**Kick-off: clear adhesive sealing film with 96-well strip plate**

Immunoassay labs want a strip plate and its sealing film from one supplier. They fill the wells, seal them for incubation, peel off the film, wash and read. They often run part plates, so each column of eight wells must come out separately. We need the plate and one single-use clear film for it.

**Volume and cost:** 1,000,000 sets a year, at no more than €0.70 a set ex works.

**Must fit**
- Readers, washers and nests: base 127.76 × 85.48 ± 0.25 mm, corners R3.18, flange 2.41 mm high, overall height 14.35 ± 0.25 mm (ANSI/SLAS 1 to 3).
- Multichannel pipettes: 8 × 12 wells at 9.00 mm, A1 centred 14.38 mm from the left edge and 11.24 mm from the back (ANSI/SLAS 4).
- Standard lids: body 122.5 to 124.5 × 80.5 to 82.3 mm.

**Targets**
- 300 µl working volume a well, with at least 10% to spare. Readers look vertically through the wells.
- Less than 5% evaporation overnight at 37 °C. Use from 4 to 45 °C.
- The film is placed by eye. Laid 2 mm off in either direction, it must still seal every well and stay inside the base's footprint.
- Users press it down with up to 30 N.
- It peels from a corner at under 5 N, and no column may lift with it.
- Columns stay in when the plate is tapped dry upside down (about 2 N each), yet come out by hand at under 5 N. They go back only one way round.
- Sealed plates are stacked; the upper plate must not press on the sealed wells.
- Well A1 is recognisable by its corner.
- Empty plate with film: under 60 g.

**Maker:** a disposable-labware firm. It has no coating line, and its toolroom doesn't build moulds with side slides. The user fits the columns, so the plate needs no factory assembly.

---

**What the seal and the columns must carry**

- Warming a sealed well from 22 to 37 °C adds about 5 kPa of air pressure and 4 kPa of vapour. On a 6.8 mm mouth that is 0.009 × 36.3 = 0.33 N.
- Pressing puts up to 30 N on the plate, possibly along a single column.
- Peeling pulls the columns upward, so the adhesive and the columns' hold must be chosen together.

**Where the film touches**

1. **Film on raised rims only.** A continuous flat top would be simple. But a peel line at 40° across a 77.8 mm wide film is 121 mm long. About 50 mm of it lies over the wells' mouths, and the rest still takes 7 N with an adhesive of 0.1 N/mm. So each well gets its own rim. The rims stand at 14.35 mm, 0.35 mm above the webs between the wells and 0.55 mm above the frame's end decks. The same line then crosses at most about 32 mm of rim: 3.2 N. The gap above the decks also lets a fingernail under the film's corners.

2. **Rim size.** The mouth is 6.8 mm and the rim 8.3 mm across at its top, a land of 0.76 mm. Around the mouth the adhesive offers 21 × 0.1 = 2.1 N against the 0.33 N from incubation, or 0.9 N if a seal made at 4 °C warms to 45 °C.

3. **Low-tack acrylic, 2.5 N per 25 mm.** In a straight peel off a short end, the line crosses eight rims of one column at once, at worst 8 × 4.8 = 38 mm, or 3.8 N. A permanent label adhesive at 10 N per 25 mm would pull 15 N and take the column along.

4. **Polyester, 0.05 mm, with 0.025 mm of adhesive.** Low-density polyethylene is softer, but 3.2 N pinched over 5 mm of width is 13 MPa, beyond its yield. Polyester stays elastic: rolled back at a 12 mm radius, the 0.075 mm sheet strains by 0.3%.

5. **A plain rectangle, 118 × 77.8 mm.** The rims cover 107.3 × 71.3 mm, which leaves margins of 5.3 and 3.2 mm. A tab or print would add cost.

6. **Paper liner in two halves.** Split across the middle, one half comes off while the other is a dry grip. No adhesive needs touching.

**Columns that stay in and still come out**

7. **Twelve strips in an open frame.** Each strip has eight wells joined by webs 6 mm high. The webs land on the frame's cross ribs at 8 mm and set the rims' height. Hanging the strips by their ends was the alternative. Then 30 N spread over a 74 mm span gives 30 × 74 / 8 = 280 N·mm, about 30 MPa at a web's lower edge before any notch effect at its corners, too much for brittle polystyrene. So the end tabs clear the frame by 0.2 mm.

8. **Friction pads, no snaps.** A snap lets go with a jerk and splashes samples. Instead, four of a strip's eight wells wedge between two pads each. The well is 7.62 mm across where the pads stand 7.52 mm apart. Wells and pads have the same 1.76° taper, so the pads bear flat and let go after 1.6 mm of lift.

9. **Pads in alternate pockets, like a chessboard.** With pads in every pocket, each rib would be squeezed from both sides and couldn't bow, and small size errors would change the force greatly. Pressed from one side, the rib acts as a spring. Slots about 1 mm wide free the outermost ribs in the same way. I estimate 4.3 N a pad, and 5.2 N in the end columns. At a friction of 0.3, less 0.03 for the taper, a strip holds 8 × 4.3 × 0.27 = 9 N, or 11 N at the ends.

10. **A half ring to lift by.** The frame's front wall drops to 11 mm, which leaves 1 mm for a nail under the ring. Lifted there, the strip bows and its wells let go in turn, at an estimated 2 to 4 N. The bay's back wall leans out 20° so that the strip swings clear.

11. **A square tab at the back.** It is 6.8 mm wide and drops between teeth 7.2 mm apart. Turned round, the ring is about 7.5 mm wide at the teeth and catches on them by about 0.15 mm a side.

12. **Wells.** The bore runs from 6.1 to 6.8 mm over a depth of 11.4 mm and holds 370 µl. At 300 µl the liquid stands 2 mm below the film. The floor is flat, for the readers.

13. **Frame outline.** The body is 123.5 × 82.1 mm at the flange. A 5.5 mm cut corner marks A1. The decks at 13.8 mm carry the next plate in a stack, so the rings stop at that height too.

**Making a million sets without slides or a coater**

- **Film:** polyester web bought corona-treated and coated, cut on a steel-rule die. It asks for one thickness and a plain outline.
- **Liner:** siliconised white kraft paper, 0.08 mm, bought coated and die-cut.
- **Strip:** clear medical polystyrene, injection moulded. The open-and-shut mould parts at the tabs' underside, and polished pins form the bores. The gate is at the square tab and the ejectors push on webs, ring and tab, so rims and floors stay unmarked.
- **Frame:** white ABS, injection moulded, open and shut. Pins from both halves meet flat at the pockets' waist, 6.5 mm up, and the pockets widen from there both ways. The decks are cored from below to 1.2 mm walls, which saves resin and mass.
- **Bought:** coated polyester web and siliconised paper.

**From loose pieces to a sealed plate**

1. Laminate film to liner, split the liner, die-cut and bag.
2. The user stands the frame with its cut corner at the back left.
3. Press in twelve strips, square tabs to the back, running a thumb along each.
4. Pipette the samples.
5. Pull off the liner's left half, lay the film from the left, draw the other half away and press down.

**Check against the brief**

| Target | Verdict |
|---|---|
| Base, flange, height, well grid | Met nominally: drawn to the standard's sizes |
| Lid | Met nominally: 123.5 × 82.1 mm at the flange, about 123.1 × 81.7 at the top; the width may come out at most 0.2 mm over |
| 300 µl plus 10% | Met: 370 µl |
| Vertical reading | Clear, flat floors; to be tested |
| Evaporation under 5% | To be tested |
| 4 to 45 °C | Materials met by rating: the plate is limited to 60 °C, the film to 120 °C. A seal made at 4 °C and warmed to 45 °C carries about 24 kPa, or 0.9 N a well; to be tested |
| Film 2 mm off | Met: 1.2 mm of cover left, and 1.8 mm inside the base |
| 30 N pressing | Goes through the webs into the ribs, whose stress and sag under one loaded column must be worked out; to be tested |
| Corner peel under 5 N | 3.2 N worked; to be tested |
| Columns stay in | 9 to 11 N estimated at nominal sizes, against 3.8 N from peeling and 2 N from tapping; not shown at the worst sizes (3.7 N) or after the pads creep overnight at 37 °C; to be worked out and tested |
| Columns out under 5 N | 2 to 4 N estimated; to be tested |
| One way round | To be tested: a reversed ring overlaps the teeth by only about 0.15 mm a side, and must get wider if a thumb can force it in |
| Stacking | 0.16 mm of air above the film over the wells, nominally; the tolerances of frame and strip must be added up against it; to be tested |
| A1 corner | Met: cut by 5.5 mm, the other three only rounded |
| Under 60 g | Met: about 49 g. A full plate weighs 0.76 N, or 77.5 g, less 28.8 g of sample |
| €0.70 a set | Not costed, so open until resin, moulding, film and packing are added up; the plain film, bought web, slide-free moulds and moulded-in grips serve it |

**Weak spots still open**

- The pad gap and the well diameter must each be tuned in the tool to ±0.03 mm, for an estimated hold of 5 to 16 N if the two errors rarely add up. With both at their worst, a strip could hold only about 3.7 N, no more than a straight peel pulls. At ±0.1 mm some strips would be loose. Before release, softer ribs with more squeeze must make the hold less sensitive.
- Pulled straight off a long side, the film crosses twelve rims and takes about 5.7 N. The instructions must say to start at a corner, with the other hand on the frame and the strips' ends.
- Lifting by the ring puts an estimated 25 to 35 MPa into the webs' corners, high for polystyrene. Their 0.35 mm radius must grow, and the stress be worked out again.
- In a stack, the plate above presses down the film's corner at A1, and also the edge of a film laid 2 mm off. The film must be trimmed at that corner and along its edges; the ledge that presses on it can't be cut back, as it carries the upper plate.

design.py (build123d, millimetres) builds the pieces and their assembly, and ends with product, the parts list, where each made piece names the folder of its shop programs. Its other words: bodies: what moves as one, the first standing still; joins: how the copies of a body hold; joints: a tree, each at 0 in the pose drawn; after: joints that move first; holds_by: the pair that keeps a setting, or hand, or load; loose: taken away before the rest moves; flexible: thin and springy; stops: copies that meet at the end of a range; order: each copy with the way it comes from, and how far; show: about six seconds of the product at work; comes_out: pulls right out; beside: lies by the product; prop: only held or worked on; limbs: a latch, tab or flap that bends as part of its piece; yearly: how many are made in a year; spec: the ratings, loads, sizes and flows of such a product; turn: leaves its place by turning.

FILE: design.py
from math import atan, cos, degrees, radians, sin, sqrt, tan

from build123d import *


# Film and liner
FILM_L, FILM_W = 118, 77.8
FACE_T, ADHESIVE_T = 0.05, 0.025  # polyester, and the low-tack acrylic adhesive all over its underside
ADHESION = 2.5 / 25  # newtons that peel a millimetre's width of it off polystyrene
PEEL_ANGLE, PEELED = 40, 57.5  # the peel line's slant to the long edge, and its distance from the corner
CURL_R, CURL_ANGLE = 12, 98
LINER_T = 0.08  # split across the middle: one half is a dry grip while the other is pulled off

# Plate: ANSI/SLAS 1 to 4 (SBS plate, wells 96)
BASE_L, BASE_W, BASE_R = 127.76, 85.48, 3.18
FLANGE_H, PLATE_H = 2.41, 14.35
PITCH, COLUMNS, ROWS = 9, 12, 8

# Frame
BODY_L, BODY_W, BODY_R = 123.5, 82.1, 1  # at the flange: SBS top, takes a lid
DECK_Z, EDGE_R = 13.8, 0.4  # the rims stand above the decks, so the film bears on them first and a nail gets under its corners
CORNER_CUT = 5.5  # marks well A1
BAY_L, BAY_W = 111.4, 72  # at the grid's top
STEP_Z, STEP_W = 11.8, 1.8  # the long walls' top, under the strips' tabs
LEDGE_Z = 11  # fingernail room under the front tabs
TOOTH_Z, TOOTH_W = 13, 1.8  # between the back tabs
WALL, DRAFT, INSIDE_R = 1.2, 1, 0.3
FLARE = 20  # the bay's back wall leans out, so that a strip lifted by its ring swings clear
GRID_Z, GRID_H, SILL = 8, 6, 0.15  # top and height of the ribs, and the bay's floor round them
RIB_T, WAIST_Z = 1.05, 6.5  # the ribs are thickest at the pockets' waist
PAD_W = 2  # two grip pads in every other pocket hold the strips by friction
SQUEEZE = 0.1  # the pads stand closer than the well is wide; each of the two sizes is tuned in its tool to 0.03

# Well strip
RIM_D, MOUTH_D = 8.4, 6.8
TAB_GAP = 0.2  # the tabs clear the frame, so only the webs set the rims' height
STRIP_L = 81.4  # over both tabs: within the frame's long walls
RING_D, RING_W = 7.8, 1.5  # front tab
TAB_W, TAB_T, TAB_R = 6.8, 1.5, 1.2  # back tab, and the radius at both tabs' roots
FLOOR_D, FLOOR_R, WELL_DEPTH = 6.1, 0.25, 11.4  # 370 microlitres
WELL_T, FOOT_R = 0.65, 0.6  # floor and lower wall; the wall thickens from the grid up to the rim
WEB_W, WEB_R, WEB_Z = 2, 0.35, 14
SAMPLE_H = 9.4  # 300 microlitres

COLUMN_X = [(i - (COLUMNS - 1) / 2) * PITCH for i in range(COLUMNS)]
ROW_Y = [(j - (ROWS - 1) / 2) * PITCH for j in range(ROWS)]
LEAN = tan(radians(DRAFT))
FLOOR_Z = PLATE_H - WELL_DEPTH
FOOT_Z = FLOOR_Z - WELL_T
TAB_Z = STEP_Z + TAB_GAP
RING_Y = (RING_D - STRIP_L) / 2
RING_H = DECK_Z - TAB_Z  # level with the decks, which carry the next plate in a stack
WELL_SLOPE = (MOUTH_D - FLOOR_D) / 2 / WELL_DEPTH
WELL_TAPER = degrees(atan(WELL_SLOPE))
FILM_T = FACE_T + ADHESIVE_T  # the coated web is cut as one
CURL_MID_R = CURL_R + FILM_T / 2
CURL_L = radians(CURL_ANGLE) * CURL_MID_R
ALONG = Vector(cos(radians(PEEL_ANGLE)), sin(radians(PEEL_ANGLE)))  # the peel line
INWARD = Vector(-ALONG.Y, ALONG.X)
PEEL_PLANE = Plane(Vector(FILM_L / 2, -FILM_W / 2, PLATE_H) + INWARD * PEELED, ALONG, (0, 0, 1))


def peeled_edges(run):
    """Where the film's two edges lie along the peel line, at that distance from it toward the corner."""
    return -(PEELED - run) / tan(radians(PEEL_ANGLE)), (PEELED - run) * tan(radians(PEEL_ANGLE))


def peel_force(run):
    """The pull of the adhesive along a peel line at that distance from the corner: it sticks only where the line crosses rims."""
    offsets = [PEEL_PLANE.to_local_coords(Vector(x, y)).Y + PEELED - run for x in COLUMN_X for y in ROW_Y]
    outer, inner = (sum(2 * sqrt(max(d * d / 4 - e * e, 0)) for e in offsets) for d in (RIM_D, MOUTH_D))
    return round(ADHESION * (outer - inner), 1)


def curl_place(angle):
    """The middle of the film where it has curled through that angle; y points away from the corner."""
    return Pos(0, 0, CURL_R + FILM_T) * Rot(-angle, 0, 0) * Pos(0, 0, -CURL_MID_R)


def make_film():
    """A plain rectangle, sold flat, and curled elastically behind the peel line, which is its X axis."""
    with BuildPart() as film:
        # The part that sticks to the rims; its adhesive is drawn in one with the polyester
        with BuildSketch():
            with Locations(Pos(0, -PEELED) * Rot(0, 0, -PEEL_ANGLE)):
                Rectangle(FILM_L, FILM_W, align=(Align.MAX, Align.MIN))
            split(bisect_by=Plane.XZ, keep=Keep.BOTTOM)
        extrude(amount=FILM_T)
        # The curl
        for part in (k / 12 for k in range(13)):
            left, right = peeled_edges(CURL_L * part)
            with BuildSketch(curl_place(CURL_ANGLE * part) * Rot(90, 0, 0)):
                with Locations((left, 0)):
                    Rectangle(right - left, FILM_T, align=(Align.MIN, Align.CENTER))
        loft()
        # The free corner
        with BuildSketch(curl_place(CURL_ANGLE)):
            Polygon((left, 0), (0, CURL_L - PEELED), (right, 0), align=None)
        extrude(amount=FILM_T / 2, both=True)
    return film.part


def make_liner():
    with BuildPart() as liner:
        with BuildSketch():
            Rectangle(FILM_L / 2, FILM_W)
        extrude(amount=LINER_T)
    return liner.part


def bore_d(z):
    return FLOOR_D + 2 * WELL_SLOPE * (z - FLOOR_Z)


def neck_d(z):
    """The outside of a well where it stands in the grid."""
    return bore_d(z) + 2 * WELL_T


def body_outline(inset=0):
    """The frame's outline at the flange, with the cut corner at A1."""
    with BuildSketch() as outline:
        Rectangle(BODY_L - 2 * inset, BODY_W - 2 * inset)
        chamfer(outline.vertices().group_by(Axis.X)[0].sort_by(Axis.Y)[-1], CORNER_CUT - inset * (2 - sqrt(2)))
        fillet(outline.vertices(), BODY_R)
    return outline.sketch


def drafted(sketch, height, angle):
    """Each face of the sketch, raised or sunk by that height; a positive angle narrows it upward."""
    prisms = [extrude(face, amount=height, mode=Mode.PRIVATE) for face in sketch.faces()]
    plane = Plane.XY.offset(sketch.vertices()[0].Z)
    return [p.solid().draft(p.faces().filter_by(Plane.XY, reverse=True), plane, angle) for p in prisms]


def pockets():
    # 96 pockets at their waist, and a row of slots that leaves the outermost rib free at each end
    with BuildSketch(Plane.XY.offset(WAIST_Z)) as grid:
        Rectangle(BAY_L - 2 * SILL, BAY_W - 2 * SILL)
        with GridLocations(PITCH, 0, COLUMNS + 1, 1):
            Rectangle(RIB_T, BAY_W, mode=Mode.SUBTRACT)
        with GridLocations(0, PITCH, 1, ROWS - 1):
            Rectangle(BAY_L, RIB_T, mode=Mode.SUBTRACT)
        fillet(grid.vertices(), INSIDE_R)
        # The pads lie like a chessboard's black squares, so each rib is pressed from one side only and gives like a spring
        pad_t = (PITCH - neck_d(WAIST_Z) + SQUEEZE) / 2
        with Locations([(x, y) for i, x in enumerate(COLUMN_X) for y in ROW_Y[i % 2::2]]):
            with GridLocations(PITCH - pad_t, 0, 2, 1):
                Rectangle(pad_t, PAD_W, mode=Mode.SUBTRACT)
    return grid.sketch


def back_wall_y(z):
    return BAY_W / 2 + (z - GRID_Z) * tan(radians(FLARE))


def between_decks(margin, section):
    """All that lies above a section (y, z) and between the decks' drafted ends."""
    with BuildPart() as room:
        with BuildSketch(Plane.YZ):
            Polygon(*section, (BASE_W / 2, PLATE_H), (-BASE_W / 2, PLATE_H), align=None)
        extrude(amount=BASE_L / 2, both=True)
        with BuildSketch(Plane.XY.offset(PLATE_H)):
            Rectangle(BAY_L + 2 * (margin + (PLATE_H - GRID_Z) * LEAN), BASE_L)
        extrude(amount=-PLATE_H, taper=DRAFT, mode=Mode.INTERSECT)
    return room.part


def frame_hollow():
    # The room under the frame, and the pockets up to their waist
    with BuildPart() as hollow:
        # Inside the body, up to the decks
        with BuildSketch(Plane.XY.offset(FLANGE_H - WALL)):
            add(body_outline(WALL))
        extrude(amount=DECK_Z - FLANGE_H, taper=DRAFT)
        fillet(hollow.edges().group_by(Axis.Z)[-1], EDGE_R)
        # Less the bay and the long walls' tops, a wall's thickness larger
        wall_y, foot_y, foot_z = BAY_W / 2 + WALL, BAY_W / 2 + WALL - STEP_Z * LEAN, GRID_Z - GRID_H
        add(between_decks(WALL, [(-BASE_W / 2, LEDGE_Z - WALL), (-wall_y, LEDGE_Z - WALL), (-foot_y, foot_z), (foot_y, foot_z), (wall_y, GRID_Z),
                                 (back_wall_y(STEP_Z - WALL) + WALL, STEP_Z - WALL), (BASE_W / 2, STEP_Z - WALL)]), mode=Mode.SUBTRACT)
        # Inside the flange: takes the top of the next plate in a stack
        with BuildSketch():
            RectangleRounded(BASE_L - 2 * WALL, BASE_W - 2 * WALL, BASE_R - WALL)
        extrude(amount=FLANGE_H - WALL, taper=DRAFT)
        add(drafted(pockets(), GRID_Z - GRID_H - WAIST_Z, DRAFT / 2))
    return hollow.part


def make_frame():
    with BuildPart() as frame:
        # Flange: SBS plate footprint
        with BuildSketch():
            RectangleRounded(BASE_L, BASE_W, BASE_R)
        extrude(amount=FLANGE_H, taper=DRAFT)
        fillet(frame.edges().group_by(Axis.Z)[-1], EDGE_R)
        # Body, with a rounded top edge and root
        with BuildSketch(Plane.XY.offset(FLANGE_H)):
            add(body_outline())
        extrude(amount=DECK_Z - FLANGE_H, taper=DRAFT)
        fillet(frame.edges().group_by(Axis.Z)[-1], EDGE_R)
        fillet(frame.faces().filter_by(Plane.XY).sort_by(Axis.Z)[1].inner_wires()[0].edges(), EDGE_R)
        # Bay for the strips, and the long walls, lowered between the decks: ledge and step at the front, teeth at the back
        step_y = -BAY_W / 2 - STEP_W
        add(between_decks(0, [(-BASE_W / 2, LEDGE_Z), (step_y - (STEP_Z - LEDGE_Z) * LEAN, LEDGE_Z), (step_y, STEP_Z),
                              (-BAY_W / 2 - (STEP_Z - GRID_Z) * LEAN, STEP_Z), (-BAY_W / 2, GRID_Z), (BAY_W / 2, GRID_Z),
                              (back_wall_y(TOOTH_Z), TOOTH_Z), (BASE_W / 2, TOOTH_Z)]), mode=Mode.SUBTRACT)
        with BuildSketch(Plane.XY.offset(STEP_Z)):
            with Locations([(x, BODY_W / 2) for x in COLUMN_X]):
                Rectangle(PITCH - TOOTH_W, BASE_W - BAY_W)
        extrude(amount=DECK_Z - STEP_Z, taper=-DRAFT, mode=Mode.SUBTRACT)
        # Above their waist the pockets have the wells' taper, so the pads bear flat
        add(drafted(pockets(), GRID_Z - WAIST_Z, -WELL_TAPER), mode=Mode.SUBTRACT)
        add(frame_hollow(), mode=Mode.SUBTRACT)
    return frame.part


def well_room(height):
    """The inside of a well, from its flat floor up to that height."""
    with BuildPart() as room:
        with Locations((0, 0, FLOOR_Z)):
            Cone(FLOOR_D / 2, bore_d(FLOOR_Z + height) / 2, height, align=(Align.CENTER, Align.CENTER, Align.MIN))
        fillet(room.edges().group_by(Axis.Z)[0], FLOOR_R)
    return room.part


def make_strip():
    wells, widest = GridLocations(0, PITCH, 1, ROWS), Plane.XY.offset(TAB_Z)
    with BuildSketch(widest) as collars:
        with wells:
            Circle(RIM_D / 2)
    # Webs between the wells: they stop on the frame's cross ribs
    with BuildSketch(widest) as chain:
        with wells:
            Circle(RIM_D / 2)
        Rectangle(WEB_W, (ROWS - 1) * PITCH)
        fillet(chain.vertices().filter_by_position(Axis.X, -WEB_W, WEB_W), WEB_R)
    # Ring at the front
    with BuildSketch(widest) as ring:
        with Locations((0, RING_Y)):
            Circle(RING_D / 2)
            Circle(RING_D / 2 - RING_W, mode=Mode.SUBTRACT)
        with Locations((0, ROW_Y[0])):
            Circle(RIM_D / 2)
        fillet(ring.vertices().filter_by_position(Axis.Y, RING_Y + RING_W, ROW_Y[0] - RING_W), TAB_R)
    # Square tab at the back
    with BuildSketch(widest) as tab:
        with Locations((0, ROW_Y[-1])):
            Circle(RIM_D / 2)
            Rectangle(TAB_W, STRIP_L / 2 - ROW_Y[-1], align=(Align.CENTER, Align.MIN))
        fillet(tab.vertices().filter_by_position(Axis.Y, ROW_Y[-1] + TAB_R, STRIP_L), TAB_R)
    # The part of a well that stands in the grid
    with BuildPart() as foot:
        with Locations((0, 0, FOOT_Z)):
            Cone(neck_d(FOOT_Z) / 2, neck_d(GRID_Z) / 2, GRID_Z - FOOT_Z, align=(Align.CENTER, Align.CENTER, Align.MIN))
        fillet(foot.edges().group_by(Axis.Z)[0], FOOT_R)
    with BuildPart() as strip:
        # From the collars down to the grid, the wall thins to that of the foot
        add(drafted(chain.sketch, GRID_Z - TAB_Z, -degrees(atan((RIM_D - neck_d(GRID_Z)) / 2 / (TAB_Z - GRID_Z)))))
        # The collars' flat rims are the lands that the film seals on
        for outline, height in ((chain, WEB_Z - TAB_Z), (ring, RING_H), (tab, TAB_T), (collars, PLATE_H - TAB_Z)):
            add(drafted(outline.sketch, height, DRAFT))
        with wells:
            add(foot.part)
            add(well_room(WELL_DEPTH), mode=Mode.SUBTRACT)
    return strip.part


def make_sample():
    return well_room(SAMPLE_H)


if __name__ == "__main__":
    liner, strip, sample = make_liner(), make_strip(), make_sample()
    assembly = Compound(children=[
        PEEL_PLANE.location * make_film(),  # Sealing film-1
        *[Pos(side * FILM_L / 4, 0) * liner for side in (-1, 1)],  # Release liner
        Location() * make_frame(),  # Frame-1
        *[Pos(x, 0) * strip for x in COLUMN_X],  # Well strip
        *[Pos(x, y) * sample for x in COLUMN_X for y in ROW_Y],  # Sample
    ])

FILM, FRAME, LINERS = "Sealing film-1", "Frame-1", ["Release liner-1", "Release liner-2"]
STRIPS = [f"Well strip-{i + 1}" for i in range(COLUMNS)]
SAMPLES = [f"Sample-{i + 1}" for i in range(COLUMNS * ROWS)]
UP = [0, 0, 1]
FOLD_BACK, PICKED, LIFT = -40, 80, 40  # degrees of the corner, and the film's travel
TILT, PULL = 6, 13  # degrees that a strip is lifted by its ring, and its travel out of the frame
PIVOT_Z = 6  # its back tab slides on the wall as it tilts, so it turns about a line this high
GRIP_TRAVEL = round(SQUEEZE / 2 / WELL_SLOPE, 1)  # the wells' taper leaves the pads after this lift
LAST_RUN = FILM_L * ALONG.Y + FILM_W * ALONG.X  # from the peeled corner to the far one
ROOT = curl_place(CURL_ANGLE / 2)
TIP = PEEL_PLANE.location * curl_place(CURL_ANGLE) * Pos(0, CURL_L - PEELED)
PINCH = (TIP * Pos(0, 6)).position
RING_TIP = [COLUMN_X[-1], -STRIP_L / 2, TAB_Z]
ON_FILM = {"grip": "corner", "at": PINCH, "hold": FRAME, "by": ["adhesive"], "source": "worked: 2.5 N per 25 mm of rim on the peel line"}
ON_STRIP = {"grip": STRIPS[-1], "hold": FRAME, "by": [[STRIPS[-1], FRAME]],
            "source": "worked: eight pads press with 5.2 N each, friction 0.3"}

product = {
    "name": "Adhesive clear sealing film on a 96-well strip plate",
    "yearly": 1000000,
    "pieces": {
        "Sealing film": {"folder": "film", "material": "polyester film", "finish": "clear", "flexible": True},
        "Release liner": {"folder": "liner", "material": "kraft paper", "finish": "white paper"},
        "Frame": {"folder": "frame", "material": "ABS", "finish": "white plastic"},
        "Well strip": {"folder": "strip", "material": "PS medical", "finish": "clear"},
        "Sample": {"bought": "dyed assay buffer, 0.3 ml", "material": "water", "finish": "#22b2e8", "grams": 0.3, "prop": True},
    },
    "bodies": {"plate": [FRAME], "film": [FILM], "strip": [STRIPS[-1], *SAMPLES[-ROWS:]]},
    "joins": [[s, FRAME, "press"] for s in STRIPS[:-1]] + [[s, STRIPS[i // ROWS], "rests"] for i, s in enumerate(SAMPLES)],
    "joints": [
        {"name": "lift", "type": "slide", "on": "plate", "moves": "film", "at": [0, 0, PLATE_H], "axis": UP, "range": [0, LIFT], "loose": True},
        {"name": "pull", "type": "turn-slide", "on": "plate", "moves": "strip", "at": [COLUMN_X[-1], STRIP_L / 2, PIVOT_Z], "axis": UP, "about": [-1, 0, 0],
         "range": {"slide": [0, PULL], "turn": [0, TILT]}, "comes_out": True, "after": {"lift": LIFT}, "holds_by": [STRIPS[-1], FRAME]},
    ],
    "stops": [{"joint": "pull.slide", "at": 0, "between": [STRIPS[-1], FRAME]}],
    "limbs": [{"name": "corner", "of": FILM, "box": [[-FILM_L, -FILM_W, ROOT.position.Z], [FILM_L, FILM_W, FILM_W]],
               "at": (PEEL_PLANE.location * ROOT).position, "axis": ALONG, "range": [FOLD_BACK, CURL_ANGLE]}],
    "beside": LINERS,
    "order": [{"put": LINERS[:1]}, {"put": LINERS[1:], "from": UP, "travel": 20},
              {"put": [FRAME], "from": UP, "travel": 20},
              {"put": STRIPS, "from": UP, "travel": 20},
              {"put": SAMPLES, "from": UP, "travel": 20},
              {"put": [FILM], "from": UP, "travel": 20}],
    "show": [{"move": {"corner": CURL_ANGLE}, "seconds": 1.5},
             {"move": {"corner": FOLD_BACK}, "seconds": 1.5},
             {"move": {"lift": LIFT, "corner": 0}, "seconds": 1},
             {"move": {"pull.turn": TILT}, "seconds": 0.5},
             {"move": {"pull.slide": PULL}, "seconds": 0.5},
             {"move": {"pull.turn": 0}, "seconds": 0.3},
             {"move": {"pull.slide": 0}, "seconds": 0.5},
             {"move": {"lift": 0}, "seconds": 1}],
    "spec": {
        "size": [BASE_L, BASE_W, None],
        "mates": [[FRAME, "SBS plate"], [FRAME, "SBS top"], [STRIPS[0], "wells 96"], [STRIPS[0], "pitch 9"]],
        "wetted": [STRIPS[0], FILM], "meets": ["water"],  # of the film, its acrylic adhesive faces the wells
        "range_c": [-40, 120],  # the film's rating, on plates that bear it
        "plate_max_c": 60,  # the limit of this polystyrene strip plate, with or without film
        "loads": [{"on": STRIPS[5], "newtons": 30, "way": [0, 0, -1], "at": [COLUMN_X[5] + MOUTH_D / 2, ROW_Y[3], PLATE_H]},  # the paddle's force, which eight rims share, on one
                  {"on": STRIPS[4], "newtons": 9, "way": UP, "at": [COLUMN_X[4], -STRIP_L / 2, TAB_Z]}],  # a jerk on the ring: four times the force that frees the strip
        "acts": [
            {**ON_STRIP, "act": "push a strip in", "joint": "pull.slide", "from": PULL, "to": 0, "at": [COLUMN_X[-1], 0, WEB_Z],
             "curve": [[PULL, -0.05], [GRIP_TRAVEL, -0.05], [0.1, 13], [0, 17]]},
            {"act": "pull the liner off", "mate": "release liner", "from": 0, "to": FILM_L / 2, "grip": LINERS[0],
             "at": [0, 0, LINER_T], "hold": FILM, "by": ["adhesive"],
             "curve": [[0, 0], [3, 0.8], [10, 0.5], [FILM_L / 2 - 2, 0.5], [FILM_L / 2, 0]], "source": "worked: 0.16 N per 25 mm of width, each half"},
            {**ON_FILM, "act": "lay the film on", "joint": "lift", "from": LIFT, "to": 0,
             "curve": [[LIFT, -0.01], [1, -0.01], [0, 0.5]], "source": "its weight, then a light tack"},
            {**ON_FILM, "act": "press the film down", "joint": "corner", "from": 0, "to": CURL_ANGLE,
             "curve": [[0, 0.05], [CURL_ANGLE - 3, 0.2], [CURL_ANGLE, 20]], "source": "usual paddle force, 10 to 30 N"},
            {"act": "lift", "mate": "bench", "from": 0, "to": LIFT, "grip": FRAME, "at": [0, -BODY_W / 2, PLATE_H / 2],
             "by": ["weight"], "curve": [[0, 0.76], [LIFT, 0.76]], "source": "worked"},
            {**ON_FILM, "act": "thin pick", "joint": "corner", "from": CURL_ANGLE, "to": PICKED, "at": TIP.position,
             "curve": [[CURL_ANGLE, 0], [CURL_ANGLE - 5, 0.1], [PICKED, peel_force(PEELED * (1 - PICKED / CURL_ANGLE))]]},
            {**ON_FILM, "act": "seal peel", "joint": "corner", "from": PICKED, "to": FOLD_BACK,
             "curve": [[a, peel_force(PEELED * min(1 - a / CURL_ANGLE, 1))] for a in (*range(PICKED, -1, -2), FOLD_BACK)]},
            {**ON_FILM, "act": "pull the film off", "joint": "lift", "from": 0, "to": LIFT,
             "curve": [[z, peel_force(PEELED + (LAST_RUN - PEELED) * z / LIFT)] for z in range(LIFT + 1)]},
            # The strip bows and its wells leave their pads one after another, so the ring takes about a fifth of the whole hold
            {**ON_STRIP, "act": "lift a strip by its ring", "joint": "pull.turn", "from": 0, "to": TILT, "at": RING_TIP,
             "curve": [[0, 0.05], [0.2, 1.4], [1, 2.4], [2, 1.8], [2.5, 1], [4, 0.3], [TILT, 0.15]]},
            {**ON_STRIP, "act": "take the loosened strip out", "joint": "pull.slide", "from": 0, "to": PULL, "at": RING_TIP,
             "by": ["weight", "what grip is left on the last well"], "curve": [[0, 1.1], [0.7, 0.05], [PULL, 0.05]]},
        ],
    },
}
